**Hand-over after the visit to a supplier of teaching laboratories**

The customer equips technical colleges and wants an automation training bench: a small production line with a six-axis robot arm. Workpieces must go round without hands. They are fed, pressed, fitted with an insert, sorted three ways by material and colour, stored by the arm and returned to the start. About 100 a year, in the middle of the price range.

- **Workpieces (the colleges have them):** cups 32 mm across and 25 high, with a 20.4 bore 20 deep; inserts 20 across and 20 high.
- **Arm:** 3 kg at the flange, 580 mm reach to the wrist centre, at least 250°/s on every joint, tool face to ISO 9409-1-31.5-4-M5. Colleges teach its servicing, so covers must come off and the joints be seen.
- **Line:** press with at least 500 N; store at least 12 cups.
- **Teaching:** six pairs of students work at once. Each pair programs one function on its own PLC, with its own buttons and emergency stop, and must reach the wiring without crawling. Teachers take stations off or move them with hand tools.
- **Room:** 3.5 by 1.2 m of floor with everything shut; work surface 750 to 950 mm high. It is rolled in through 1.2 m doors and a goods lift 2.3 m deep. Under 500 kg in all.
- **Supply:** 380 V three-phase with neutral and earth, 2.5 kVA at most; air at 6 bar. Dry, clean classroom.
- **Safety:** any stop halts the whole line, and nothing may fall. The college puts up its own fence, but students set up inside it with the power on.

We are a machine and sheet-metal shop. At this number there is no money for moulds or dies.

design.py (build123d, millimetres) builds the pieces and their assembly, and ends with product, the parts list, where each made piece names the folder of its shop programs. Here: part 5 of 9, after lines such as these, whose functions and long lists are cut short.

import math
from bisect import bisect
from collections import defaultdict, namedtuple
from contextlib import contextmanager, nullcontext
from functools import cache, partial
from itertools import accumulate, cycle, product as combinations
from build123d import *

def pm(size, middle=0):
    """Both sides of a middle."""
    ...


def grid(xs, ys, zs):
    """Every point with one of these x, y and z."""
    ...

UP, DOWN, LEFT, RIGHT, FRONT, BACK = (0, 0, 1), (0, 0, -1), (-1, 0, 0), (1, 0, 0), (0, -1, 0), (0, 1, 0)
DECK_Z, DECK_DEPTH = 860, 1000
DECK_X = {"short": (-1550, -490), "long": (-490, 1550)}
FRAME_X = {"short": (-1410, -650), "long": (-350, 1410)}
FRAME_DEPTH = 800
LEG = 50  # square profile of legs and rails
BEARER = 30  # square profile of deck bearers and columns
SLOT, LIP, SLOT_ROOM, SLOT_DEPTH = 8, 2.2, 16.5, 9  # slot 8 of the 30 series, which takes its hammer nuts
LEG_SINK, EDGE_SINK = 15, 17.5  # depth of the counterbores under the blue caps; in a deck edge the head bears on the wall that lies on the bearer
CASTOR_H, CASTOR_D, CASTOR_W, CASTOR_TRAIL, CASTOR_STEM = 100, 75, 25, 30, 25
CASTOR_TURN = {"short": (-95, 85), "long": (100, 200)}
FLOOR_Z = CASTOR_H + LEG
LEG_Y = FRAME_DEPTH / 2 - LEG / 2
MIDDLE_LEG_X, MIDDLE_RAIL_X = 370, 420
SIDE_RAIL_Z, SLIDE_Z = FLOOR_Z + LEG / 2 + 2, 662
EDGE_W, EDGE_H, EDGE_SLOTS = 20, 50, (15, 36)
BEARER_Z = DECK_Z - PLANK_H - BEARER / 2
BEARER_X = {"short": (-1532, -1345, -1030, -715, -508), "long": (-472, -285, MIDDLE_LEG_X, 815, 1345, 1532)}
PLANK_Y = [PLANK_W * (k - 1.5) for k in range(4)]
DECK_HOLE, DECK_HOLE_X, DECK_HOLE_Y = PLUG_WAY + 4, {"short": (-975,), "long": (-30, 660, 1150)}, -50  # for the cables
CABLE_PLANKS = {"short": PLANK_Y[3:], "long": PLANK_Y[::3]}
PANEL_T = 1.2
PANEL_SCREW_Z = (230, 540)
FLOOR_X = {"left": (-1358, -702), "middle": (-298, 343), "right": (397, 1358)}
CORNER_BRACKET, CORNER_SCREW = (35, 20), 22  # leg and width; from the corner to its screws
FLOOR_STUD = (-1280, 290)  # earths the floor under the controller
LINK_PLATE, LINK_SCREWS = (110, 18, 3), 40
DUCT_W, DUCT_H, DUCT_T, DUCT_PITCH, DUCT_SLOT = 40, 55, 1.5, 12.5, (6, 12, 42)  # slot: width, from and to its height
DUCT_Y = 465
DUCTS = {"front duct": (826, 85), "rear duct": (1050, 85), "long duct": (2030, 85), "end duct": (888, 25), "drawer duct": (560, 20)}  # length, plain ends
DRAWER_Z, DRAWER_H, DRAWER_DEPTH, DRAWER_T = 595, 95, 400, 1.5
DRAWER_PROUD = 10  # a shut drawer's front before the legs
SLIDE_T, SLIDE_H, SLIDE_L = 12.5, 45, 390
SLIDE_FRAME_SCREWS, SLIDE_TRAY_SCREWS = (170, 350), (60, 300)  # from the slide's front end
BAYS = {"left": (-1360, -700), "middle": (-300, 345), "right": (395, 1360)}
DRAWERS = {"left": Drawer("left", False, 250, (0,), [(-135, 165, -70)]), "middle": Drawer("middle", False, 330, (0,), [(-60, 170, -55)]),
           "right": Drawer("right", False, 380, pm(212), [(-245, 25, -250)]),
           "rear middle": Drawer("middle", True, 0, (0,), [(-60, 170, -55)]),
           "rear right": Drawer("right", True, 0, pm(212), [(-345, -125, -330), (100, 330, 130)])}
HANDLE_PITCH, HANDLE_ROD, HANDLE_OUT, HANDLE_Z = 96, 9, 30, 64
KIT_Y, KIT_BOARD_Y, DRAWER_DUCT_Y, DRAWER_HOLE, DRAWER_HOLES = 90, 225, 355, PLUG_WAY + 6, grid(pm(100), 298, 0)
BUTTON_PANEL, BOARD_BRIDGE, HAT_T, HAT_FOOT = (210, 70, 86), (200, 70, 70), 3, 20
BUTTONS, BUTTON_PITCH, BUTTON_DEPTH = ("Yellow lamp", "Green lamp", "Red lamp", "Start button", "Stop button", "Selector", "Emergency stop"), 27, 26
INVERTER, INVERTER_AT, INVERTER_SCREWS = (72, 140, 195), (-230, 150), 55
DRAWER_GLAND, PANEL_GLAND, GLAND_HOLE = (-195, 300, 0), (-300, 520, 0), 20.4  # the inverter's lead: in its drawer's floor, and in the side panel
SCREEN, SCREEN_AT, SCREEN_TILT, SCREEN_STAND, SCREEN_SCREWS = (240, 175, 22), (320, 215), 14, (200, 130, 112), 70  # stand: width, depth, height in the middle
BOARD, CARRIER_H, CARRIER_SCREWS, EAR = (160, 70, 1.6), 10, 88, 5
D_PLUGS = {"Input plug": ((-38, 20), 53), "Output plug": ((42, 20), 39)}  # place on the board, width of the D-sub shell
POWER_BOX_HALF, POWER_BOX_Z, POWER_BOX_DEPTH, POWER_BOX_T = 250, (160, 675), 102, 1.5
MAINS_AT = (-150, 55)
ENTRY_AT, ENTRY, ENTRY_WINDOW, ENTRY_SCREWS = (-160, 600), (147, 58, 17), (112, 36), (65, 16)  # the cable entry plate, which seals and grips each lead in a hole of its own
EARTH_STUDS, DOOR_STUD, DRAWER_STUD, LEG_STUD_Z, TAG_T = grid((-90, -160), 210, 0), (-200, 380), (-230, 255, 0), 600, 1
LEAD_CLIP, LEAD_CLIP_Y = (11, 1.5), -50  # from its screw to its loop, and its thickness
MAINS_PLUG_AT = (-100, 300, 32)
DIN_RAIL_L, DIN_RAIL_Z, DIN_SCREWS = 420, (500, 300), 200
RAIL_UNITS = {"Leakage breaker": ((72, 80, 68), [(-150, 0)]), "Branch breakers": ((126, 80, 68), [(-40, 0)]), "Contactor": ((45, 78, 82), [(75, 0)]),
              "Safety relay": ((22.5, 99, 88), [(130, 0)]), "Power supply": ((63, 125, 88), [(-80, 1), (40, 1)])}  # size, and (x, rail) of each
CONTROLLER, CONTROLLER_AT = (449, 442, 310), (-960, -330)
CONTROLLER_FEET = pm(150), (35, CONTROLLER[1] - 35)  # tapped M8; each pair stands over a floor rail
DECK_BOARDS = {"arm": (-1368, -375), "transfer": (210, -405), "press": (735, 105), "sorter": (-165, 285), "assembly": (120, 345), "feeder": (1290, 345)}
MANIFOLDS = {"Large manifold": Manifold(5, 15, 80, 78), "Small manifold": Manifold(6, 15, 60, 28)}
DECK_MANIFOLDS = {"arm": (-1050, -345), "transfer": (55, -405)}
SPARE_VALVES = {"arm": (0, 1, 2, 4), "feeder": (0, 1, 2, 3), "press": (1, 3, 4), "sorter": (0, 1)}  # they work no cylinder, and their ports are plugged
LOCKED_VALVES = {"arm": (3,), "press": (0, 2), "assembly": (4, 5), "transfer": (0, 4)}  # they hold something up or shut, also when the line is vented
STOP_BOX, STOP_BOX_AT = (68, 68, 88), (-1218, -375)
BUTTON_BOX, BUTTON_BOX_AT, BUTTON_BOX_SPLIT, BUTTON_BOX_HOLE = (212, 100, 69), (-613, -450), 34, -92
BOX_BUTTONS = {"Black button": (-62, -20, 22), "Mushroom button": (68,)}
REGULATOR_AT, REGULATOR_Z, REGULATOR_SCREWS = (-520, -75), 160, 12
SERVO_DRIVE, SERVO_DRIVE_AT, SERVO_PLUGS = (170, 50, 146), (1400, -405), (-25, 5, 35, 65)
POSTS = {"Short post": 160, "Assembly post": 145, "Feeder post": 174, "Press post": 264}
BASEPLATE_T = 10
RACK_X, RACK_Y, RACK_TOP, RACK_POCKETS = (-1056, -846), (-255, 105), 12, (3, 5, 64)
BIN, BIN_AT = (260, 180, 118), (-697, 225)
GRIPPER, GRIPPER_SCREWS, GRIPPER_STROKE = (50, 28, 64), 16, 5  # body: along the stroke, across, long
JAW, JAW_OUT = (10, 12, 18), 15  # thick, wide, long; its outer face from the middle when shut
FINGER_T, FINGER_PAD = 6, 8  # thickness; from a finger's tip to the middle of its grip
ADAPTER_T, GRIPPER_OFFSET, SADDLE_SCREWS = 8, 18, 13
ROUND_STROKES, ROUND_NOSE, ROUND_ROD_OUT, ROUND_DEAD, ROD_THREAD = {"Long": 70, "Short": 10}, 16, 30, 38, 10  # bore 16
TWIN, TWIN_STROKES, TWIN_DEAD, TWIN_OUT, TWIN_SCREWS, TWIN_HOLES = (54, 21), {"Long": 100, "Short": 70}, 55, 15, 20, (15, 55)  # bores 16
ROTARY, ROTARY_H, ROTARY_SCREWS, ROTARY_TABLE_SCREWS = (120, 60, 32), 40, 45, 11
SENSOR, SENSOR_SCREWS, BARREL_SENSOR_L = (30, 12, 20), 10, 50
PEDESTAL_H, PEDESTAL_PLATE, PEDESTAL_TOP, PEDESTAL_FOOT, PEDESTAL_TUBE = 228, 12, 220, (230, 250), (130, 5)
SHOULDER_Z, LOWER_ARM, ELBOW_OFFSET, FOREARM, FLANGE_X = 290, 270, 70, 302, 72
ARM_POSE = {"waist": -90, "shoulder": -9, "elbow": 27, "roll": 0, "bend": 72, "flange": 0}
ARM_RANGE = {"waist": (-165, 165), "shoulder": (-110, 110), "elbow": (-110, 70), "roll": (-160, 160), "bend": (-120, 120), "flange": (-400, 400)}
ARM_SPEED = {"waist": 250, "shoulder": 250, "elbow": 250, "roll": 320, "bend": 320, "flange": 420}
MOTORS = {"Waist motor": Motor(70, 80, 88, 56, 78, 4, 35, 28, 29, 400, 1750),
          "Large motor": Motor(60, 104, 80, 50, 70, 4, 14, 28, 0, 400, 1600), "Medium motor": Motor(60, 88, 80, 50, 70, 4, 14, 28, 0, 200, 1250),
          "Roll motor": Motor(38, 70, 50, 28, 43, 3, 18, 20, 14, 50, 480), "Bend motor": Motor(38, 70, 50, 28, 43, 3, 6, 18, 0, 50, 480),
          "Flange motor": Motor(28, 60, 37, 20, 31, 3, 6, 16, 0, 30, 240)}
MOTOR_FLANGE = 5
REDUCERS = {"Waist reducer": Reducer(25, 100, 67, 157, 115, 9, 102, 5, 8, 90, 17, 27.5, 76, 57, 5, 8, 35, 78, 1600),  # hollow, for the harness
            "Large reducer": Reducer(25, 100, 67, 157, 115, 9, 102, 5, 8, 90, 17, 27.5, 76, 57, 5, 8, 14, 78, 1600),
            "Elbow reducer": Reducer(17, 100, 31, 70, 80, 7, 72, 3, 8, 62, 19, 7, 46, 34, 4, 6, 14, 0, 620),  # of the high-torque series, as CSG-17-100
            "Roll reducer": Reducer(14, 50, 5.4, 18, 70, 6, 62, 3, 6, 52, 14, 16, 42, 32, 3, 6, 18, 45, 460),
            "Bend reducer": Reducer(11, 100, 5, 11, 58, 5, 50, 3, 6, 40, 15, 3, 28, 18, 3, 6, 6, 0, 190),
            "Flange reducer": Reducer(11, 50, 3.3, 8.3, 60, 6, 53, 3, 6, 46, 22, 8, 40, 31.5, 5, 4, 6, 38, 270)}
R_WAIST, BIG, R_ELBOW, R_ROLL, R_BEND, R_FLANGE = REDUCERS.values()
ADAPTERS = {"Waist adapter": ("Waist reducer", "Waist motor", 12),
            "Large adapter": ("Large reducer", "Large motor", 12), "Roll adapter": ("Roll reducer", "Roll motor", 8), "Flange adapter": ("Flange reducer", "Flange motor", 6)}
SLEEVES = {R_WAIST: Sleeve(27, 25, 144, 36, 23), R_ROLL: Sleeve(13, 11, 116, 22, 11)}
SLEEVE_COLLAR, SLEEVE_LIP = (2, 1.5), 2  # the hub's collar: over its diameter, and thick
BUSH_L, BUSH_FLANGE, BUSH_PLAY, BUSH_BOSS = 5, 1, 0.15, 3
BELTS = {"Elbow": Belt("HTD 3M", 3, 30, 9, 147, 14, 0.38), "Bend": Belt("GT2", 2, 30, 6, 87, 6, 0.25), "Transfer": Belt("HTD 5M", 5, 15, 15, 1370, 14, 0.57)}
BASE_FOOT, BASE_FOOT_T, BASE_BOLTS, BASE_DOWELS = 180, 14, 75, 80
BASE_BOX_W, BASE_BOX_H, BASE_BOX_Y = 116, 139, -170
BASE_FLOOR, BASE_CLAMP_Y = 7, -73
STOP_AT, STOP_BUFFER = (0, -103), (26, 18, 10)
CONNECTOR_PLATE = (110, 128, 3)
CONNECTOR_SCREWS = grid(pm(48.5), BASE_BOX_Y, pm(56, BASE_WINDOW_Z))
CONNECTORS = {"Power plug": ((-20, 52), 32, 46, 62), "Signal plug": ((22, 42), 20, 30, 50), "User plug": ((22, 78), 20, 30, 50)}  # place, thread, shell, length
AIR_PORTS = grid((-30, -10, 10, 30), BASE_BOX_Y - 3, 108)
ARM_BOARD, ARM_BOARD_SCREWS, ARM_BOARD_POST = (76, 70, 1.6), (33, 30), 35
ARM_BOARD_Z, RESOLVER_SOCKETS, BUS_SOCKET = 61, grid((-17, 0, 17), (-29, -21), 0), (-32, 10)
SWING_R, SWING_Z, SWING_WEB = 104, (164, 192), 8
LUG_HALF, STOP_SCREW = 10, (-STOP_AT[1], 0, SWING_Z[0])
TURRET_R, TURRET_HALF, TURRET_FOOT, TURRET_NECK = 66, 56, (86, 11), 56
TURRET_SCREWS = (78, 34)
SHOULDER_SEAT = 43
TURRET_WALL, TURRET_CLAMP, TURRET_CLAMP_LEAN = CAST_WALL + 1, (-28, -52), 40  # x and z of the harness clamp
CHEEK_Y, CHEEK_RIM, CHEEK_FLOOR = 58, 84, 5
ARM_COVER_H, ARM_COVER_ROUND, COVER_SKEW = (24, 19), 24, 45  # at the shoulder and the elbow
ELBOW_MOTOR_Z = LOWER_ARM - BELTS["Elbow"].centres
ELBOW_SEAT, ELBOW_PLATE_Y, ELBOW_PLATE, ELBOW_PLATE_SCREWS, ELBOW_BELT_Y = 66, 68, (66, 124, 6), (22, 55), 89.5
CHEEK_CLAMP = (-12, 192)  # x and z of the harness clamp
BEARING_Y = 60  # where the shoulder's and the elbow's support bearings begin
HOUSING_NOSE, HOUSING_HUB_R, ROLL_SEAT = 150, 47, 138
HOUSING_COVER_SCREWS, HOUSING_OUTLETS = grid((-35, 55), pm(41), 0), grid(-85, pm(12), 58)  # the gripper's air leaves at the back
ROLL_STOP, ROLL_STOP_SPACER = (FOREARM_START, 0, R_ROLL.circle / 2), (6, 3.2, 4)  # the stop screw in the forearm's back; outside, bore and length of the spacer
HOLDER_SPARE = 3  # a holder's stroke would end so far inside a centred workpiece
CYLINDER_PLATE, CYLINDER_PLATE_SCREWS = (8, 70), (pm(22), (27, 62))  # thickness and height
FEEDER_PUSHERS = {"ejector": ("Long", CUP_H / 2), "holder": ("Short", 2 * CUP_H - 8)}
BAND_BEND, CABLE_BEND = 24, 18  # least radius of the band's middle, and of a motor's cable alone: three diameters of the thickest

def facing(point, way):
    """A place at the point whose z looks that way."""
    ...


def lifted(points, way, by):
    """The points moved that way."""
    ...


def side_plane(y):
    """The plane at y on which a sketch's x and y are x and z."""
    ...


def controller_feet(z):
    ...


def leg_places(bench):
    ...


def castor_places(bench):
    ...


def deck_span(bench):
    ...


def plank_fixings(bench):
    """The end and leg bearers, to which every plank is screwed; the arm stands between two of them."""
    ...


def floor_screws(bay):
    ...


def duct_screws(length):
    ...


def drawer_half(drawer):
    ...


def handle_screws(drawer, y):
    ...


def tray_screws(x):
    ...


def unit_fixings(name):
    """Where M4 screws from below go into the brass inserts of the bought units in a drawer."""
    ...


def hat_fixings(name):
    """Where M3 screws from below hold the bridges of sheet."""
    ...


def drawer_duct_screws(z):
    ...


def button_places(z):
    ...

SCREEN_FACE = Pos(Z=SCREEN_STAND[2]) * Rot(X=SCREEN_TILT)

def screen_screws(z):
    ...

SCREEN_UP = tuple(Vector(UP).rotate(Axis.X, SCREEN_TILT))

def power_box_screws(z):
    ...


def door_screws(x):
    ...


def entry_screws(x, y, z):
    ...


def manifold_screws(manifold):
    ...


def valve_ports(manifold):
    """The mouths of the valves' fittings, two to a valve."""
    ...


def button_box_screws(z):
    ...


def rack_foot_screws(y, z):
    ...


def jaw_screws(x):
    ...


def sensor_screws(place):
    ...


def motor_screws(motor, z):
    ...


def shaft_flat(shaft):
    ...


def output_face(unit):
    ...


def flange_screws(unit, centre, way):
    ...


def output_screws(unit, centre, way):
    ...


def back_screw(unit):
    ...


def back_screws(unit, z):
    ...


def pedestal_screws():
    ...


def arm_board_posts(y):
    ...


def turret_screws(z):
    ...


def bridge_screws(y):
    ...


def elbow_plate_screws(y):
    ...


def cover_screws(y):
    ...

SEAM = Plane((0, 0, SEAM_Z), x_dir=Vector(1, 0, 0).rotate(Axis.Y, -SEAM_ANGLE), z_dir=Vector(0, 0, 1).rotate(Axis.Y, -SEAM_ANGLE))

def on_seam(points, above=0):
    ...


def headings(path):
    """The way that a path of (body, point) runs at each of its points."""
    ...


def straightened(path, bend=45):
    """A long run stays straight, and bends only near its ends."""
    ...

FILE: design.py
def banded(run, across, through):
    """A cable's path in a flat band; the run gives the band's middle as (body, point, the way of its width)."""
    ways = headings([(body, p) for body, p, _ in run])
    sides = [(wide - way * wide.dot(way)).normalized() for (_, _, wide), way in zip(run, ways)]
    return [(body, p + side * across + way.cross(side) * through) for (body, p, _), way, side in zip(run, ways, sides)]


def swept(corners, radius=BAND_BEND):
    """A path of (body, point) with each of its corners rounded to an arc."""
    path = corners[:1]
    for (_, before), (body, corner), (_, after) in zip(corners, corners[1:], corners[2:]):
        coming, leaving = (corner - before).normalized(), (after - corner).normalized()
        angle = math.radians(coming.get_angle(leaving))
        start, inward = corner - coming * radius * math.tan(angle / 2), (leaving - coming * leaving.dot(coming)).normalized()
        steps = math.ceil(angle / 0.45)
        points = [start + (coming * math.sin(a) + inward * (1 - math.cos(a))) * radius for a in (angle * k / steps for k in range(steps + 1))]
        path += [(body, p) for p in points[(start - path[-1][1]).length < 4:]]
    return path[:len(path) - ((corners[-1][1] - path[-1][1]).length < 4)] + corners[-1:]


def untwisted(path, wide):
    """The middle of a band that sets out along the path with its width that way, and follows it without a twist."""
    run = []
    for (body, p), way in zip(path, headings(path)):
        wide = (Vector(wide) - way * Vector(wide).dot(way)).normalized()
        run.append((body, p, wide))
    return run


def wound(path, radius, angle, twist=0):
    """The path moved aside, to an angle about itself that grows by the twist from point to point."""
    ways, moved = headings(path), []
    side = Plane((0, 0, 0), z_dir=ways[0]).x_dir
    for k, ((body, p), way) in enumerate(zip(path, ways)):
        side, turn = (side - way * side.dot(way)).normalized(), math.radians(angle + k * twist)
        moved.append((body, p + (side * math.cos(turn) + way.cross(side) * math.sin(turn)) * radius))
    return moved


def strands(path, count, diameter):
    """The paths of so many cables side by side: a ring, from seven on round a middle one."""
    ring = count - (count > 6)
    return [wound(path, 0.52 * diameter / math.sin(math.pi / ring), 360 * k / ring) for k in range(ring) if ring > 1] + [path] * (count > 6 or count == 1)


class Fitter:
    """Keeps the place and body of each copy, the order in which the copies go in, and the joints and cables between them."""

    def __init__(self):
        self.frame, self.body = Location(), "frame"
        self.places, self.bodies = defaultdict(list), defaultdict(list, frame=[])
        self.order, self.joins, self.joints, self.couples, self.drives, self.stops, self.cables, self.tools = ([] for _ in range(8))

    def point(self, p):
        return [round(v, 3) for v in (self.frame * Pos(p)).position]

    def way(self, w):
        return [round(v, 6) for v in (self.frame * Pos(w)).position - self.frame.position]

    @contextmanager
    def at(self, place=Location(), body=None):
        """Works in another frame, or on another body."""
        before = self.frame, self.body
        self.frame, self.body = self.frame * place, body or self.body
        yield
        self.frame, self.body = before

    @contextmanager
    def group(self, name, way=UP, travel=200):
        """Builds something aside, then brings it in from that way."""
        order, self.order = self.order, []
        yield
        order += [{"group": name, "steps": self.order}, {"put": ["@" + name], "from": self.way(way), "travel": travel}]
        self.order = order

    def copy(self, piece, place=Location(), body=None):
        self.places[piece].append(self.frame * (place if isinstance(place, Location) else Pos(place)))
        name = f"{piece}-{len(self.places[piece])}"
        self.bodies[body or self.body].append(name)
        return name

    def step(self, names, way=UP, travel=100, **more):
        self.order.append({"put": list(names), "from": self.way(way), "travel": travel, **more})
        return names

    def put(self, piece, place=Location(), way=UP, travel=100, body=None, **more):
        return self.step([self.copy(piece, place, body)], way, travel, **more)[0]

    def puts(self, piece, places, way=UP, travel=100, body=None):
        return self.step([self.copy(piece, place, body) for place in places], way, travel)

    def unit(self, parts, place=Location(), way=UP, travel=100):
        """The parts of one bought unit, each a name or (name, body), in one step."""
        parts = [(p, None) if isinstance(p, str) else p for p in parts]
        return self.step([self.copy(piece, place, body) for piece, body in parts], way, travel)

    def screws(self, size, length, points, way, kind="Screw", then=()):
        """Screws whose heads bear at the points and look that way; then: their further way out of a closed place."""
        names = self.puts(f"{kind} M{size}x{length}", [facing(p, way) for p in points], way, length + 5)
        return self.round_about(*then) if then else names

    def round_about(self, *moves):
        """Gives the last step further straight moves, from its place outward."""
        step = self.order.pop()
        first = [round(v * step["travel"], 3) for v in step["from"]]
        self.order.append({"put": step["put"], "path": [first, *map(self.way, moves)]})
        return step["put"]

    def join(self, first, second, how):
        self.joins.append([first, second, how])

    def joint(self, name, kind, at, axis, span=None, on=None, **more):
        """A joint that moves the body of its own name."""
        self.joints.append({"name": name, "type": kind, "on": on or self.body, "moves": name, "at": self.point(at), "axis": self.way(axis), **({"range": list(span)} if span else {}), **more})

    def after(self, name, first):
        """The joint runs its range once these others have moved."""
        next(joint for joint in self.joints if joint["name"] == name)["after"] = first

    def drive(self, joint, by, rated, peak, speed, **more):
        self.drives.append({"joint": joint, "by": list(by), "rated": rated, "peak": peak, "speed": speed, **more})

    def path(self, *points):
        """Points of a cable's way on the present body."""
        return [(self.body, Vector(self.point(p))) for p in points]

    def band(self, wide, *points):
        """Points of the middle of a band of cables, whose width lies that way."""
        return [(body, p, Vector(self.way(wide))) for body, p in self.path(*points)]

    def stubs(self, points, way, length=18):
        """For each point, a cable's straight end that leaves it that way."""
        return [self.path(p, Vector(p) + Vector(way) * length) for p in points]

    def cable(self, diameter, finish, path):
        path = straightened(path)
        self.cables.append({"d": diameter, "finish": finish, "through": [[body, [round(v, 2) for v in p], [round(v, 4) for v in w]] for (body, p), w in zip(path, headings(path))]})

    def loom(self, diameter, finishes, heads, trunk, tails):
        """Cables side by side along one trunk; heads and tails both run from a cable's end towards it."""
        for finish, head, strand, tail in zip(cycle(finishes), heads, strands(trunk, len(heads), diameter), tails):
            self.cable(diameter, finish, head + strand + tail[::-1])


def hammer_nuts(f, points, way, slot):
    """Nuts under a face that looks that way: each drops into its slot and is turned a quarter."""
    for p in points:
        f.put("Hammer nut", Plane(p, x_dir=slot, z_dir=way).location, way, 12, turn={"at": f.point(p), "axis": f.way(way), "angle": 90})


def capped_screws(f, owners, points, way, length, sunk):
    """M8 screws into a profile's port, each under a blue cap."""
    f.screws(8, length, lifted(points, way, -sunk), way)
    for cap, owner in zip(f.puts("Blue cap", [facing(p, way) for p in points], way, 10), owners):
        f.join(cap, owner, "press")


def fit_panel(f, piece, place, points, way, slot):
    hammer_nuts(f, points, way, slot)
    if piece == "Right floor":  # slid in from the front with its tongue raised, then laid down
        f.put(piece, place, FRONT, FRAME_DEPTH + 20, turn={"at": f.point((FLOOR_X["right"][1], 0, FLOOR_Z)), "axis": f.way(BACK), "angle": 20})
    else:
        f.put(piece, place, way, 30)
    f.screws(5, 8, lifted(points, way, PANEL_T), way, "Button screw")


def fit_floor_rails(f, z):
    """Between the bottom rails, on a corner bracket at each end."""
    for offset, inward in zip(CONTROLLER_FEET[0], (RIGHT, LEFT)):
        x = CONTROLLER_AT[0] + offset
        f.put("Floor rail", (x, 0, z), DOWN)
        for side in (-1, 1):
            with f.at(Plane((x + inward[0] * LEG / 2, side * (LEG_Y - LEG / 2), z), x_dir=inward, z_dir=(0, 0, -side * inward[0])).location):
                seats = [((CORNER_SCREW, 0, 0), BACK, RIGHT), ((0, CORNER_SCREW, 0), RIGHT, BACK)]
                for point, way, slot in seats:
                    hammer_nuts(f, [point], way, slot)
                f.put("Corner bracket", way=RIGHT, travel=60)
                for point, way, _ in seats:
                    f.screws(5, 12, lifted([point], way, EAR), way)


def fit_frame(f, bench):
    """Rails, legs, panels and castors."""
    long, name = bench == "long", bench.capitalize()
    xs, rail_z = leg_places(bench), CASTOR_H + LEG / 2
    rails, legs = {}, {}
    for side in (-1, 1):
        y, out = side * LEG_Y, (0, side, 0)
        with f.group(f"{bench} frame side {side + 2}", out, 100):
            rails[side] = f.put(f"{name} bottom rail", (0, y, rail_z))
            legs[side] = f.puts("Leg", [Pos(x, y, FLOOR_Z) * Rot(Z=90 + 90 * side) for x in xs])
            if long:
                legs[side] = legs[side] + [f.put("Middle leg", Pos(MIDDLE_LEG_X, y, FLOOR_Z) * Rot(Z=90 + 90 * side))]
            f.screws(8, 50, grid(xs + (MIDDLE_LEG_X,) * long, y, CASTOR_H + LEG_SINK), DOWN)
            for x, way in zip(FRAME_X[bench], (LEFT, RIGHT)):
                f.join(f.put("Rail cap", facing((x, y, rail_z), way), way, 20), rails[side], "press")
        if side < 0:
            f.puts("Cross rail", grid(xs, 0, (SIDE_RAIL_Z, SLIDE_Z)) + [(MIDDLE_LEG_X, 0, SLIDE_Z), (MIDDLE_RAIL_X, 0, rail_z)] * long, BACK)
        face = side * FRAME_DEPTH / 2
        points = grid(xs, face, SIDE_RAIL_Z) + grid(xs + (MIDDLE_LEG_X,) * long, face, SLIDE_Z) + [(MIDDLE_RAIL_X, face, rail_z)] * long
        capped_screws(f, legs[side][:2] + legs[side] + [rails[side]], points, out, 50, LEG_SINK)
    if not long:
        fit_floor_rails(f, rail_z)
    for x, turn in zip(castor_places(bench), CASTOR_TURN[bench]):
        for y in pm(LEG_Y):
            place = Pos(x, y, CASTOR_H) * Rot(Z=turn)
            wheel = place * Pos(CASTOR_TRAIL, 0, CASTOR_D / 2 - CASTOR_H) * Rot(X=90)
            f.step([f.copy("Castor head", place), f.copy("Castor fork", place), f.copy("Castor wheel", wheel)], DOWN, 40)
    for bay in ("middle", "right") if long else ("left",):
        fit_panel(f, f"{bay.capitalize()} floor", (0, 0, FLOOR_Z), lifted(floor_screws(bay), UP, FLOOR_Z), UP, RIGHT)
    for x, way in ((FRAME_X[bench][0] + LEG, RIGHT), (FRAME_X[bench][1] - LEG, LEFT)):
        fit_panel(f, "Gland panel" if long and way is RIGHT else "Side panel", Plane((x, 0, 0), x_dir=(0, way[0], 0), z_dir=way).location, grid(x, pm(LEG_Y), PANEL_SCREW_Z), way, UP)
    fit_panel(f, f"{name} rear panel", Plane.XZ.offset(-FRAME_DEPTH / 2 - PANEL_T).location, grid(xs, FRAME_DEPTH / 2, PANEL_SCREW_Z), BACK, UP)


def fit_deck(f, bench):
    name, xs = bench.capitalize(), BEARER_X[bench]
    inner = ((xs[1], RIGHT), (xs[-2], LEFT))
    with f.group(f"{bench} deck"):
        edges = [f.put(f"{name} front edge", (0, -DECK_DEPTH / 2, DECK_Z - EDGE_H))]
        for piece, places in (("End bearer", (xs[0], xs[-1])), ("Bearer", xs[2:-2])):
            f.puts(piece, grid(places, 0, BEARER_Z), BACK)
        f.puts("Leg bearer", [Pos(x, 0, BEARER_Z) * Rot(Z=90 - 90 * way[0]) for x, way in inner], BACK)
        edges.append(f.put(f"{name} rear edge", (0, DECK_DEPTH / 2, DECK_Z - EDGE_H), BACK))
        for edge, side in zip(edges, (-1, 1)):
            capped_screws(f, [edge] * len(xs), grid(xs, side * DECK_DEPTH / 2, BEARER_Z), (0, side, 0), 20, EDGE_SINK)
            for x, way in zip(deck_span(bench), (LEFT, RIGHT)):
                place = Plane((x, side * (DECK_DEPTH - EDGE_W) / 2, DECK_Z - EDGE_H / 2), x_dir=(0, 0, side * way[0]), z_dir=way).location
                f.join(f.put("Edge cap", place, way, 20), edge, "press")
        for y in PLANK_Y:
            board = f.put(f"{name} {'cable ' * (y in CABLE_PLANKS[bench])}plank", (0, y, DECK_Z))
            for x in DECK_HOLE_X[bench] * (y in CABLE_PLANKS[bench]):
                f.join(f.put("Deck bush", (x, y + DECK_HOLE_Y, DECK_Z), UP, 20), board, "press")
        f.screws(5, 30, grid(plank_fixings(bench), PLANK_Y, BEARER_Z - BEARER / 2 + SLOT_DEPTH), DOWN)
    for x, way in inner:
        for y in pm(LEG_Y):
            f.screws(6, 60, [(x + way[0] * (BEARER / 2 - SLOT_DEPTH), y, BEARER_Z)], way, then=[Vector(way) * 10, (0, 0, -60), (0, math.copysign(200, y), 0)])


def fit_duct(f, kind, place):
    points = [tuple((place * Pos(p)).position) for p in duct_screws(DUCTS[kind][0])]
    hammer_nuts(f, lifted(points, DOWN, DUCT_T), UP, RIGHT)
    duct = f.put(kind.capitalize(), place)
    f.screws(5, 8, points, UP, "Button screw")
    f.join(f.put(f"{kind.capitalize()} lid", place), duct, "snap")


def fit_benches(f):
    fit_frame(f, "long")
    fit_deck(f, "long")
    with f.group("short bench", LEFT):
        fit_frame(f, "short")
        fit_deck(f, "short")
    joint_x, z = DECK_X["long"][0], DECK_Z - EDGE_H + EDGE_SLOTS[1]
    for side in (-1, 1):
        way, y = (0, side, 0), side * DECK_DEPTH / 2
        hammer_nuts(f, grid(pm(LINK_SCREWS, joint_x), y, z), way, RIGHT)
        f.put("Link plate", facing((joint_x, y, z), way), way)
        f.screws(5, 10, grid(pm(LINK_SCREWS, joint_x), y + side * LINK_PLATE[2], z), way, "Button screw")
    left, right = DECK_X["short"][0] + 5, DECK_X["long"][1] - 5
    fit_duct(f, "front duct", Pos(left + DUCTS["front duct"][0] / 2, -DUCT_Y, DECK_Z))
    fit_duct(f, "rear duct", Pos(sum(DECK_X["short"]) / 2, DUCT_Y, DECK_Z))
    for y in pm(DUCT_Y):
        fit_duct(f, "long duct", Pos(sum(DECK_X["long"]) / 2, y, DECK_Z))
    for x in (left + DUCT_W / 2, right - DUCT_W / 2):
        fit_duct(f, "end duct", Pos(x, 0, DECK_Z) * Rot(Z=90))


def screw_down(f, piece, at, points, thickness=EAR, also=()):
    """Screws a piece to the deck's slots; the points lie on its underside."""
    with f.at(Pos(*at, DECK_Z)):
        hammer_nuts(f, points, UP, RIGHT)
        name = f.unit([piece, *also])[0]
        f.screws(5, {3: 10, EAR: 12}[thickness], lifted(points, UP, thickness), UP)
    return name


def fit_board(f, carrier):
    """In its carrier's frame."""
    with f.group(f"board of {carrier}", UP, 30):
        board = f.put("Terminal board", (0, 0, CARRIER_H))
        for name, ((x, y), _) in D_PLUGS.items():
            f.join(f.put(name, (x, y, CARRIER_H + BOARD[2]), UP, 20), board, "solder")
    f.join(board, carrier, "snap")


def fit_earth_stud(f, place, thickness):
    """Through a sheet that lies on z = 0; the nut presses the tag onto it."""
    with f.at(place):
        f.screws(5, 10, [(0, 0, 0)], DOWN, "Button screw")
        f.put("Earth tag", (0, 0, thickness), travel=120)
        f.put("Nut M5", (0, 0, thickness + TAG_T), travel=120)


def fit_gland(f, place, thickness):
    """On a sheet whose face lies on z = 0."""
    with f.at(place):
        f.put("Mains gland", travel=20)
        f.put("Gland nut", facing((0, 0, -thickness), DOWN), DOWN, 15)


PANEL_GLAND_FRAME = facing((FRAME_X["long"][0] + LEG + PANEL_T, *PANEL_GLAND[:2]), RIGHT)
LEAD_CLIP_FRAMES = [Plane((x, LEAD_CLIP_Y, BEARER_Z - BEARER / 2), x_dir=BACK, z_dir=DOWN).location for x in BEARER_X["long"][1:4]]


def leg_stud(bench):
    """On the front of the rear left leg, with its tag hanging down."""
    return Plane((leg_places(bench)[0], LEG_Y - LEG / 2, LEG_STUD_Z), x_dir=UP, z_dir=FRONT).location


def fit_kit(f, plc, panel_x, board_x):
    f.put("PLC", (plc, KIT_Y, DRAWER_T))
    with f.at(Pos(panel_x, KIT_Y, DRAWER_T)):
        f.put("Button panel")
        f.step([f.copy(name, p) for name, p in zip(BUTTONS, button_places(BUTTON_PANEL[2]))], UP, 40)
    with f.at(Pos(board_x, KIT_BOARD_Y, DRAWER_T)):
        with f.group(f"bridge {len(f.places['Board bridge']) + 1}"):
            f.put("Board bridge")
            with f.at(Pos(Z=BOARD_BRIDGE[2])):
                carrier = f.put("Board carrier")
                f.screws(5, 16, grid(pm(CARRIER_SCREWS), 0, EAR), UP)
                f.puts("Nut M5", [facing(p, DOWN) for p in grid(pm(CARRIER_SCREWS), 0, -HAT_T)], DOWN, 90)
                fit_board(f, carrier)


def drawer_frame(name):
    drawer = DRAWERS[name]
    return Pos(sum(BAYS[drawer.bay]) / 2, 0, DRAWER_Z) * Rot(Z=180 * drawer.rear) * Pos(0, -FRAME_DEPTH / 2 - DRAWER_PROUD - drawer.out)


def fit_drawer(f, name):
    """In the drawer's frame."""
    drawer, body = DRAWERS[name], f"{name} drawer"
    half, z, span = drawer_half(drawer), SLIDE_Z - DRAWER_Z, (-drawer.out / 2, (SLIDE_L - drawer.out) / 2)
    for side, runner in ((-1, f"{name} runner 1"), (1, f"{name} runner 2")):
        way, place = (-side, 0, 0), Pos(side * (half + SLIDE_T), DRAWER_PROUD, z) * Rot(Y=90 + 90 * side)
        points = grid(side * (half + SLIDE_T), [DRAWER_PROUD + drawer.out + y for y in SLIDE_FRAME_SCREWS], z)
        hammer_nuts(f, points, way, BACK)
        f.step([f.copy("Slide outer rail", Pos(0, drawer.out) * place), f.copy("Slide middle rail", Pos(0, drawer.out / 2) * place, runner), f.copy("Slide inner rail", place, body)], way, 30)
        f.screws(5, 8, lifted(points, way, 1.2), way, "Button screw", then=[Vector(way) * 20])
        f.joint(runner, "slide", (side * half, drawer.out, z), FRONT, span)
    f.joint(body, "slide", (half, drawer.out, z), FRONT, span, runner)
    with f.at(body=body):
        with f.group(body, FRONT, DRAWER_DEPTH + 50):
            f.put(body.capitalize())
            f.puts("Grommet", DRAWER_HOLES, UP, 10)
            f.puts("Handle", grid(drawer.handles, 0, HANDLE_Z), FRONT, 20)
            f.screws(4, 8, handle_screws(drawer, DRAWER_T), BACK, "Button screw", then=[(0, 0, 100)])
            for kit in drawer.kits:
                fit_kit(f, *kit)
            if name == "middle":
                f.put("Inverter", (*INVERTER_AT, DRAWER_T))
                fit_earth_stud(f, Pos(DRAWER_STUD), DRAWER_T)
                fit_gland(f, facing(DRAWER_GLAND, DOWN), DRAWER_T)
            if name == "right":
                with f.at(Pos(*SCREEN_AT, DRAWER_T)), f.group("touchscreen"):
                    f.put("Screen stand")
                    f.unit(["Screen case", "Screen glass"], SCREEN_FACE)
                    f.screws(4, 8, screen_screws(-HAT_T), -Vector(SCREEN_UP), "Button screw", then=[(0, 0, -150)])
            f.screws(4, 8, unit_fixings(name), DOWN, "Button screw")
            f.screws(3, 6, hat_fixings(name), DOWN, "Button screw")
            duct_ = f.put("Drawer duct", (0, DRAWER_DUCT_Y, DRAWER_T))
            f.screws(5, 10, drawer_duct_screws(DRAWER_T + DUCT_T), UP, "Button screw", then=[(0, 0, 100)])
            f.puts("Nut M5", [facing(p, DOWN) for p in drawer_duct_screws(0)], DOWN, 15)
            f.join(f.put("Drawer duct lid", (0, DRAWER_DUCT_Y, DRAWER_T)), duct_, "snap")
        for way in (LEFT, RIGHT):
            f.screws(4, 6, tray_screws(way[0] * (DRAWER_T - half)), way, "Button screw", then=[(0, 0, 90), (0, -DRAWER_DEPTH - 50, 0)])


POWER_FRAME = Plane((FRAME_X["short"][0], 0, 0), x_dir=FRONT, z_dir=LEFT).location
DOOR_STUD_FRAME = Pos(*DOOR_STUD, POWER_BOX_DEPTH + 2 * POWER_BOX_T) * Rot(Y=180)


def fit_power_box(f):
    hammer_nuts(f, power_box_screws(0), UP, RIGHT)
    with f.group("power box"):
        box = f.put("Power box")
        seats = [(p, DOWN) for p in grid(pm(DIN_SCREWS), DIN_RAIL_Z, 0)] + [(p, way) for way in (LEFT, RIGHT) for p in door_screws(way[0] * (POWER_BOX_T - POWER_BOX_HALF))]
        for point, way in seats:
            f.join(f.put("Clinch nut", facing(point, way), way, 10), box, "press")
            f.round_about((0, 0, 50 if way is not DOWN else -10))
        f.put("Entry plate", (*ENTRY_AT, 0), DOWN, 30)
        f.screws(5, 12, entry_screws(*ENTRY_AT, -EAR), DOWN)
        f.puts("Nut M5", entry_screws(*ENTRY_AT, POWER_BOX_T), UP, 120)
        rails = f.puts("DIN rail", grid(0, DIN_RAIL_Z, POWER_BOX_T))
        f.screws(3, 6, grid(pm(DIN_SCREWS), DIN_RAIL_Z, POWER_BOX_T + 1), UP, "Button screw")
        for name, (_, places) in RAIL_UNITS.items():
            for x, rail in places:
                f.join(f.put(name, (x, DIN_RAIL_Z[rail], POWER_BOX_T), UP, 120), rails[rail], "snap")
        fit_gland(f, facing((MAINS_AT[0], POWER_BOX_Z[0], MAINS_AT[1]), FRONT), POWER_BOX_T)
        f.round_about((0, 0, 100))
        for point in EARTH_STUDS:  # one for the mains lead alone, one for the bonding wires
            fit_earth_stud(f, Pos(point), POWER_BOX_T)
    f.screws(5, 8, power_box_screws(POWER_BOX_T), UP, "Button screw")
    with f.group("power box door"):
        f.put("Power box door")
        fit_earth_stud(f, DOOR_STUD_FRAME, POWER_BOX_T)
    for way in (LEFT, RIGHT):
        f.screws(3, 6, door_screws(way[0] * (POWER_BOX_HALF + POWER_BOX_T)), way, "Button screw")


def fit_posts(f, name, xs, ys):
    """Stands posts on a baseplate, with screws from below."""
    f.puts(name, grid(xs, ys, BASEPLATE_T))
    f.screws(5, 20, grid(xs, ys, 0), DOWN, "Sunk screw")

def fit_rack(f):
    top = BASEPLATE_T + POSTS["Short post"]
    hammer_nuts(f, rack_foot_screws(RACK_Y, 0), UP, RIGHT)
    with f.group("rack"):
        f.puts("Rack foot", grid(0, RACK_Y, 0))
        fit_posts(f, "Short post", RACK_X, RACK_Y)
        f.put("Rack shelf", (sum(RACK_X) / 2, sum(RACK_Y) / 2, top))
        f.screws(5, 20, grid(RACK_X, RACK_Y, top + RACK_TOP), UP, "Sunk screw")
    f.screws(5, 16, rack_foot_screws(RACK_Y, BASEPLATE_T), UP, then=[(0, 0, 50), (0, -500, 0)])


def plug_valves(f, manifold, name, spare, locked=()):
    """In the manifold's frame. One port of a 5/2 valve is always under pressure, so a spare valve takes a plug in both."""
    mouths = [p for k, p in enumerate(valve_ports(MANIFOLDS[name])) if k // 2 in spare]
    if mouths:
        for plug_ in f.puts("Port plug", mouths, UP, 20):
            f.join(plug_, manifold, "press")
    for k in locked:
        x, _, z = valve_ports(MANIFOLDS[name])[2 * k]
        f.join(f.put("Line lock", (x, 0, z), UP, 20), manifold, "press")


def fit_electrics(f):
    fit_earth_stud(f, Pos(*FLOOR_STUD, FLOOR_Z), PANEL_T)
    f.unit(["Controller case", "Controller socket panel", "Controller key panel", "Controller power plug"], (*CONTROLLER_AT, FLOOR_Z + PANEL_T))
    f.order[-1] = {"put": f.order[-1]["put"], "path": [[0, 0, 10], [0, -600, 0]]}
    f.screws(8, 50, controller_feet(CASTOR_H + LEG_SINK), DOWN)
    with f.at(POWER_FRAME):
        fit_power_box(f)
    for bench in FRAME_X:
        with f.at(leg_stud(bench)):
            hammer_nuts(f, [(0, 0, 0)], UP, RIGHT)
            f.put("Earth tag", travel=20)
            f.screws(5, 8, [(0, 0, TAG_T)], UP, "Button screw")
    fit_gland(f, PANEL_GLAND_FRAME, PANEL_T)
    for place in LEAD_CLIP_FRAMES:
        with f.at(place):
            hammer_nuts(f, [(0, 0, 0)], UP, RIGHT)
            f.put("Lead clip", travel=20)
            f.screws(5, 8, [(0, 0, LEAD_CLIP[1])], UP, "Button screw")
    f.put("Mains plug", facing(MAINS_PLUG_AT, RIGHT), BACK, 300)
    for name in DRAWERS:
        with f.at(drawer_frame(name)):
            fit_drawer(f, name)
    with f.at(Pos(Z=DECK_Z)):
        fit_rack(f)
    for at in DECK_BOARDS.values():
        carrier = screw_down(f, "Board carrier", at, grid(pm(CARRIER_SCREWS), 0, 0))
        with f.at(Pos(*at, DECK_Z)):
            fit_board(f, carrier)
    for name, at in DECK_MANIFOLDS.items():
        manifold = screw_down(f, "Large manifold", at, grid(pm(manifold_screws(MANIFOLDS["Large manifold"])), 0, 0))
        with f.at(Pos(*at, DECK_Z)):
            plug_valves(f, manifold, "Large manifold", SPARE_VALVES.get(name, ()), LOCKED_VALVES[name])
    screw_down(f, "Servo drive case", SERVO_DRIVE_AT, grid(pm(SERVO_DRIVE[0] / 2 + 7), 0, 0), also=["Servo drive head"])
    screw_down(f, "Stop box", STOP_BOX_AT, grid(pm(STOP_BOX[0] / 2 + 7), 0, 0))
    screw_down(f, "Button box base", BUTTON_BOX_AT, button_box_screws(0), 3)
    screw_down(f, "Regulator bracket", REGULATOR_AT, grid(pm(REGULATOR_SCREWS), 0, 0))
    with f.at(Pos(Z=DECK_Z)):
        f.put("Mushroom button", (*STOP_BOX_AT, STOP_BOX[2]))
        with f.at(Pos(BUTTON_BOX_AT)):
            f.put("Button box lid")
            f.step([f.copy(name, (x, 0, BUTTON_BOX[2])) for name, xs in BOX_BUTTONS.items() for x in xs])
        with f.at(Pos(REGULATOR_AT)):
            f.unit(["Regulator body", "Regulator knob"], (0, -40, REGULATOR_Z), UP, 300)
            f.screws(4, 12, grid(pm(REGULATOR_SCREWS), EAR - 20, REGULATOR_Z), BACK)
        f.join(f.put("Bin", BIN_AT), "Short plank-3", "rests")


def fit_gripper(f, name, place, finger_name, grip, way=UP):
    """A parallel gripper, screwed from behind through so thick a plate; each jaw is a slide of its own."""
    with f.at(place):
        sides = {f"{name} finger {k + 1}": Rot(Z=180 * k) for k in range(2)}
        body, *jaws = f.step([f.copy("Gripper body")] + [f.copy("Gripper jaw", turn, joint) for joint, turn in sides.items()], way, 60)
        f.screws(4, min(n for n in (12, 14, 18) if n >= grip + 6), grid(pm(GRIPPER_SCREWS), 0, -grip), DOWN)
        for (joint, turn), jaw in zip(sides.items(), jaws):
            with f.at(turn):
                f.joint(joint, "slide", (JAW_OUT, 0, GRIPPER[2]), RIGHT, (0, GRIPPER_STROKE))
                f.drive(joint, [body, jaw], 42, 50, 50)
            with f.at(turn, joint):
                f.put(finger_name, way=RIGHT, travel=20)
                f.screws(3, 12, jaw_screws(JAW_OUT + FINGER_T), RIGHT)
    return body


def fit_cylinder(f, joint, parts, stroke, newtons, out=0, way=DOWN, travel=120):
    """An air cylinder along the frame's z, drawn so far out; its rod is a slide. Returns its body and rod."""
    copies = f.step([f.copy(parts[0]), f.copy(parts[1], (0, 0, out), joint)], way, travel)
    f.joint(joint, "slide", (0, 0, 0), UP, (-out, stroke - out))
    f.drive(joint, copies, newtons, round(1.2 * newtons), 200)  # at 5 and at 6 bar
    return copies


def fit_pusher(f, joint, place, size, out=0, reach=None):
    """A round cylinder with its pusher, screwed in from behind; both threads take thread locker. Its travel may end early, on the work."""
    with f.at(place), f.group(f"{joint} cylinder", DOWN, 60):
        fit_cylinder(f, joint, (f"{size} round cylinder", f"{size} round rod"), reach or ROUND_STROKES[size], 86, out)
        return f.put("Pusher", (0, 0, out + ROUND_ROD_OUT - ROD_THREAD), UP, 20, joint)


def fit_feeder_pusher(f, joint, out=0, reach=None):
    """A round cylinder that is not turned on its way in: a nut draws it against the cylinder plate."""
    size, _ = FEEDER_PUSHERS[joint]
    with f.at(FEEDER_FRAMES[joint]):
        fit_cylinder(f, joint, (f"{size} round cylinder", f"{size} round rod"), reach or ROUND_STROKES[size], 86, out)
        f.put("Nose nut", (0, 0, CYLINDER_PLATE[0]), UP, 40)
        return f.put("Pusher", (0, 0, out + ROUND_ROD_OUT - ROD_THREAD), UP, 20, joint)


def holder_reach(play):
    """How far a holder's rod is out when it presses its workpiece on the far wall of a bore with this play."""
    return ROUND_STROKES["Short"] - HOLDER_SPARE + play / 2


def fit_twin(f, joint, size, out, holes_, way):
    """A twin-rod cylinder that lies with one broad face on its support, and is screwed from that way."""
    fit_cylinder(f, joint, (f"{size} twin cylinder", f"{size} twin rods"), TWIN_STROKES[size], 150, out, DOWN, 300)
    f.screws(4, 30, grid(0, way[1] * TWIN[1] / 2, holes_), way)


def fit_hand(f, name, finger_name, screws, way=UP):
    """Adapter and gripper, in the adapter's frame."""
    f.put("Gripper adapter", way=way, travel=60)
    f.screws(4, 16, screws, UP, "Sunk screw")
    fit_gripper(f, name, Pos(0, GRIPPER_OFFSET, ADAPTER_T), finger_name, ADAPTER_T, way)


def fit_rotary(f, name, joint, angle):
    copies = f.unit([f"{name} actuator", (f"{name} table", joint)])
    f.screws(5, 40, grid(pm(ROTARY_SCREWS), 0, ROTARY[2]), UP)
    f.joint(joint, "hinge", (0, 0, 0), UP, (0, angle))
    f.drive(joint, copies, 1.8, 2.2, angle)  # throttled to one second a swing


def fit_sensor(f, place, name="Block sensor"):
    f.put(name, place)
    f.screws(3, 25, sensor_screws(place * Pos(Z=SENSOR[2])), UP)


def fit_reducer(f, name, place, joint, sense, way):
    """Its output is turned to the joint's pose; returns the output and the wave generator."""
    still = [f.copy(f"{name} {part}", place) for part in ("housing", "rollers", "seal")]
    output = f.copy(f"{name} output", place * Rot(Z=sense * ARM_POSE[joint]), joint)
    generator = f.copy(f"{name.split()[0]} wave generator", place, f"{joint} rotor")
    f.step(still + [output, generator], way, 60)
    return output, generator


def fit_motor(f, name, place, rotor, way, length, on_shaft=None):
    """The motor and its four screws, which come from behind; returns its stator and rotor. on_shaft fits what goes on the shaft beforehand."""
    motor = MOTORS[name]
    with f.at(place):
        with f.group(f"{rotor} with its motor", way, 60) if on_shaft else nullcontext():
            stator, _, _, shaft = f.unit([f"{name} stator", f"{name} brake", f"{name} resolver", (f"{name} rotor", rotor)], way=way, travel=60)
            if on_shaft:
                on_shaft(f)
        f.puts(f"Screw M{motor.screw}x{length}", [facing(p, DOWN) for p in motor_screws(motor, -MOTOR_FLANGE)], DOWN, motor.length + 10)
    return stator, shaft


def arm_joint(f, name, way):
    """A hinge about the frame's origin, with its range counted from the pose."""
    f.joint(name, "hinge", (0, 0, 0), way, [end - ARM_POSE[name] for end in ARM_RANGE[name]])


def gear(f, name, unit, generator, output, motor):
    f.couples.append({"follows": f"{name} rotor", "drive": name, "ratio": -unit.ratio, "between": [generator, output], "unit": True})
    f.drive(name, motor, unit.rated, unit.peak, ARM_SPEED[name], brake=True)


def fit_inline_drive(f, name, adapter_name, place, axis, screw_length, sleeve_parts=None):
    """Reducer, O-ring, adapter and motor are joined on the bench, and go into their seat from the output side; a hollow drive then takes its sleeve."""
    reducer, motor_name, thickness = ADAPTERS[adapter_name]
    unit, rotor = REDUCERS[reducer], f"{name} rotor"
    f.joint(rotor, "hinge", place.position, axis)
    with f.at(place):
        with f.group(f"{name} drive", UP, unit.rear + thickness + MOTORS[motor_name].length + 30):
            output, generator = fit_reducer(f, reducer, Location(), name, 1, UP)
            f.put(f"{reducer.split()[0]} O-ring", (0, 0, 1 - unit.rear), DOWN, 20)
            f.put(adapter_name, (0, 0, -unit.rear - thickness), DOWN, 30)
            f.screws(back_screw(unit), thickness + (6 if unit.size > 11 and back_screw(unit) == 4 else 4), back_screws(unit, -unit.rear - thickness), DOWN)
            motor = fit_motor(f, motor_name, Pos(0, 0, -unit.rear - thickness), rotor, DOWN, {12: 12, 8: 10, 6: 8}[thickness])
            f.join(motor[1], generator, "glue")  # the flat drives it; retaining compound keeps it on
            if sleeve_parts:
                cap = f"{motor_name} resolver-1"
                f.join(f.put(sleeve_parts[-1], (0, 0, -unit.rear - thickness - MOTORS[motor_name].length - BUSH_BOSS), DOWN, 15), cap, "press")
        points = flange_screws(unit, (0, 0, unit.thick), UP)
        stop = [min(points, key=lambda p: p[1])] * (unit is R_ROLL)
        f.screws(unit.screw, screw_length, [p for p in points if p not in stop], UP)
        if stop:
            f.puts("Stop spacer", stop, UP, 20)
            f.screws(unit.screw, 18, lifted(stop, UP, ROLL_STOP_SPACER[2]), UP)
        if sleeve_parts:
            fit_sleeve(f, name, unit, output, *sleeve_parts[:-1])
    gear(f, name, unit, generator, output, motor)
    return output


def fit_sleeve(f, name, unit, output, tube_name, hub_name, seal_name):
    """It goes in with its glue still wet, and cures centred by the hub in front and the bush behind: 0.15 off the axis at most, in a shaft that leaves 0.5 or more."""
    face, length = output_face(unit), SLEEVES[unit].length
    with f.at(body=name), f.group(f"{name} sleeve", UP, length + 15):
        hub = f.put(hub_name, facing((0, 0, face), DOWN))
        guard = f.put(tube_name, (0, 0, face - SLEEVE_LIP - length), DOWN, 30)
        f.join(guard, hub, "glue")
        f.join(f.put(seal_name, way=DOWN, travel=length), guard, "press")
    f.join(hub, output, "glue")  # anaerobic retaining compound, which also seals the grease in: no force goes through the crossed rollers, and the next link traps the collar


def fit_pulley(f, belt_name, place, body):
    """Slides it down its shaft, with its set screw on the flat."""
    belt = BELTS[belt_name]
    flat = belt.bore / 2 - shaft_flat(belt.bore)
    with f.at(place, body):
        pulley_ = f.put(f"{belt_name} pulley", travel=30)
        f.put("Set screw M3x5", facing((flat + 5, 0, 0), RIGHT), RIGHT, 12)
    return pulley_


def fit_belt(f, name, belt_name, place, pulleys):
    loop = f.copy(f"{belt_name} belt", place)
    f.order.append({"put": [loop], "in_place": "wound"})
    f.couples.append({"follows": f"{name} motor", "drive": f"{name} rotor", "between": pulleys, "belt": loop})


def fit_bearing(f, name, place, inner_body, outer_body, way):
    return f.unit([(f"{name} bearing inner ring", inner_body), (f"{name} bearing outer ring", outer_body)], place, way, 30)


def fit_pedestal(f):
    points = lifted(pedestal_screws(), DOWN, PEDESTAL_PLATE)
    hammer_nuts(f, points, UP, RIGHT)
    with f.group("pedestal"):  # fillet welds all round
        foot, column = f.put("Pedestal foot"), f.put("Pedestal column", (0, 0, PEDESTAL_PLATE))
        top = f.put("Pedestal top", (0, 0, PEDESTAL_H))
        f.join(foot, column, "weld")
        f.join(column, top, "weld")
    for x, y, z in pedestal_screws():
        f.screws(5, 20, [(x, y, z)], UP, then=[(0, 40 if y > 0 else -40, 0), (0, 0, 300)])
    for pin in f.puts("Dowel 6x12", grid(pm(BASE_DOWELS), 0, PEDESTAL_H - 7)):
        f.join(pin, top, "press")


def fit_buffer(f, point, way):
    f.put("Stop buffer", facing(point, way), way, 20)
    f.screws(8, 20, lifted([point], way, STOP_BUFFER[2]), way)


BASE_CLAMP_FRAME = Pos(0, BASE_CLAMP_Y, BASE_FLOOR)
TURRET_CLAMP_FRAME = facing((TURRET_CLAMP[0], TURRET_WALL - TURRET_HALF, TURRET_CLAMP[1]), BACK) * Rot(Z=180 - TURRET_CLAMP_LEAN)
CHEEK_CLAMP_FRAME = facing((CHEEK_CLAMP[0], -CHEEK_Y - CHEEK_FLOOR, CHEEK_CLAMP[1]), FRONT)
SHOULDER_DRIVE = facing((0, SHOULDER_SEAT, 0), BACK) * Rot(Z=90)  # the motor's plug looks down, out of the harness's sweep


def fit_harness_clamp(f, place, wall, way_out):
    """Screwed from behind, through the wall that it stands on."""
    with f.at(place):
        f.put("Harness clamp", travel=20)
    f.round_about(way_out)
    with f.at(place):
        f.screws(4, 12, [(0, 0, -wall)], DOWN, "Sunk screw")


def fit_base(f):
    f.put("Base")
    fit_harness_clamp(f, BASE_CLAMP_FRAME, BASE_FLOOR, (0, -130, 0))
    fit_buffer(f, (*STOP_AT, BASE_BOX_H + 5), UP)
    face = BASE_BOX_Y - CONNECTOR_PLATE[2]
    with f.group("connector plate", FRONT, 100):
        f.put("Connector plate")
        for name, ((x, z), *_) in CONNECTORS.items():
            f.put(name, facing((x, face, z), FRONT), FRONT, 30)
            f.put(name + " nut", facing((x, BASE_BOX_Y, z), BACK), BACK, 30)
        f.puts("Air fitting", [facing(p, FRONT) for p in AIR_PORTS], FRONT, 20)
        f.puts("Board post", [facing(p, BACK) for p in arm_board_posts(BASE_BOX_Y)], BACK, 20)
        y = BASE_BOX_Y + ARM_BOARD_POST
        f.put("Measurement board", Plane((0, y, ARM_BOARD_Z), x_dir=LEFT, z_dir=BACK).location, BACK, 30)
        y += ARM_BOARD[2]
        f.put("Battery", Plane((0, y, ARM_BOARD_Z + ARM_BOARD_SCREWS[1]), x_dir=LEFT, z_dir=BACK).location, BACK, 30)
        f.screws(3, 6, arm_board_posts(y)[::2], BACK)
        f.screws(3, 8, arm_board_posts(y + 2)[1::2], BACK)
    f.screws(4, 8, lifted(CONNECTOR_SCREWS, FRONT, CONNECTOR_PLATE[2]), FRONT, "Button screw")


def fit_turret(f):
    """In the turret's frame, on the shoulder axis."""
    sole = SWING_Z[1] - SHOULDER_Z
    with f.group("swing plate"), f.at(Pos(Z=-SHOULDER_Z)):
        plate = f.put("Swing plate")
        f.screws(10, 16, [STOP_SCREW], DOWN)
    f.screws(R_WAIST.out_screw, 16, output_screws(R_WAIST, (0, 0, sole), UP), UP)
    for pin in f.puts("Dowel 5x10", grid(pm(TURRET_SCREWS[0]), 0, sole - 5)):
        f.join(pin, plate, "press")
    with f.group("turret"):
        turret = f.put("Turret")
        fit_harness_clamp(f, TURRET_CLAMP_FRAME, TURRET_WALL, (0, 0, -90))
    f.screws(5, 16, turret_screws(sole + TURRET_FOOT[1] - 2), UP)
    arm_joint(f, "shoulder", BACK)
    fit_inline_drive(f, "shoulder", "Large adapter", SHOULDER_DRIVE, BACK, 16)
    return turret


def fit_lower_arm(f, turret, elbow):
    """In the lower arm's frame; elbow is the place of the elbow housing in it."""
    f.put("Lower arm", way=BACK, travel=200)
    f.screws(BIG.out_screw, 16, output_screws(BIG, (0, SHOULDER_SEAT + output_face(BIG) + 9, 0), BACK), BACK)
    with f.at(Pos(Z=LOWER_ARM)):
        arm_joint(f, "elbow", BACK)
        f.joint("elbow rotor", "hinge", (0, 0, 0), BACK)
        back = ELBOW_SEAT + R_ELBOW.thick
        output, generator = fit_reducer(f, "Elbow reducer", facing((0, back, 0), FRONT), "elbow", -1, BACK)
        f.screws(R_ELBOW.screw, 12, flange_screws(R_ELBOW, (0, back, 0), BACK), BACK)
        driven = fit_pulley(f, "Elbow", facing((0, ELBOW_BELT_Y, 0), BACK), "elbow rotor")
    f.joint("elbow motor", "hinge", (0, 0, ELBOW_MOTOR_Z), BACK)
    place = facing((0, ELBOW_PLATE_Y, ELBOW_MOTOR_Z), BACK)
    with f.group("elbow motor", BACK, 130):
        f.put("Elbow motor plate", place)
        motor = fit_motor(f, "Medium motor", place, "elbow motor", DOWN, 10)
        driver = fit_pulley(f, "Elbow", facing((0, ELBOW_BELT_Y, ELBOW_MOTOR_Z), BACK), "elbow motor")
    f.screws(4, 12, elbow_plate_screws(ELBOW_PLATE_Y + ELBOW_PLATE[2]), BACK)
    fit_belt(f, "elbow", "Elbow", side_plane(ELBOW_BELT_Y).location * Pos(0, ELBOW_MOTOR_Z), [driver, driven])
    gear(f, "elbow", R_ELBOW, generator, output, motor)
    with f.at(elbow, "elbow"):
        housing = f.put("Elbow housing", way=FRONT, travel=150)
        f.screws(R_ELBOW.out_screw, 14, output_screws(R_ELBOW, (0, 42, 0), BACK), FRONT, then=[(0, -120, 0)])
    rings = [fit_bearing(f, "Shoulder", facing((0, -BEARING_Y, 0), FRONT), "waist", "shoulder", FRONT), fit_bearing(f, "Elbow", facing((0, -BEARING_Y, LOWER_ARM), FRONT), "elbow", "shoulder", FRONT)]
    for (inner, _), journal in zip(rings, (turret, housing)):
        f.join(inner, journal, "press")
    with f.group("side cheek", FRONT, 100):  # slides over the outer rings, which float in it
        f.put("Side cheek")
        fit_harness_clamp(f, CHEEK_CLAMP_FRAME, CHEEK_FLOOR, (0, -20, 0))
    f.screws(6, 16, bridge_screws(-CHEEK_Y - 8), FRONT)
    for way, turn in ((BACK, 0), (FRONT, 180)):
        f.put("Arm cover", Rot(Z=turn) * Pos(0, CHEEK_RIM) * Rot(Y=-COVER_SKEW), way, 60)
        f.screws(4, 12, cover_screws(way[1] * (CHEEK_RIM + 4)), way, then=[Vector(way) * 20])


def fit_elbow(f):
    """In the elbow housing's frame."""
    with f.at(Pos(Z=ELBOW_OFFSET)):
        arm_joint(f, "roll", RIGHT)
        fit_inline_drive(f, "roll", "Roll adapter", facing((ROLL_SEAT, 0, 0), RIGHT), RIGHT, 12, ("Cable sleeve", "Sleeve hub", "Sleeve seal", "Sleeve bush"))
    f.put("Housing cover", way=SEAM.z_dir)
    f.screws(4, 10, on_seam(HOUSING_COVER_SCREWS, 4), SEAM.z_dir, then=[SEAM.z_dir * 80])
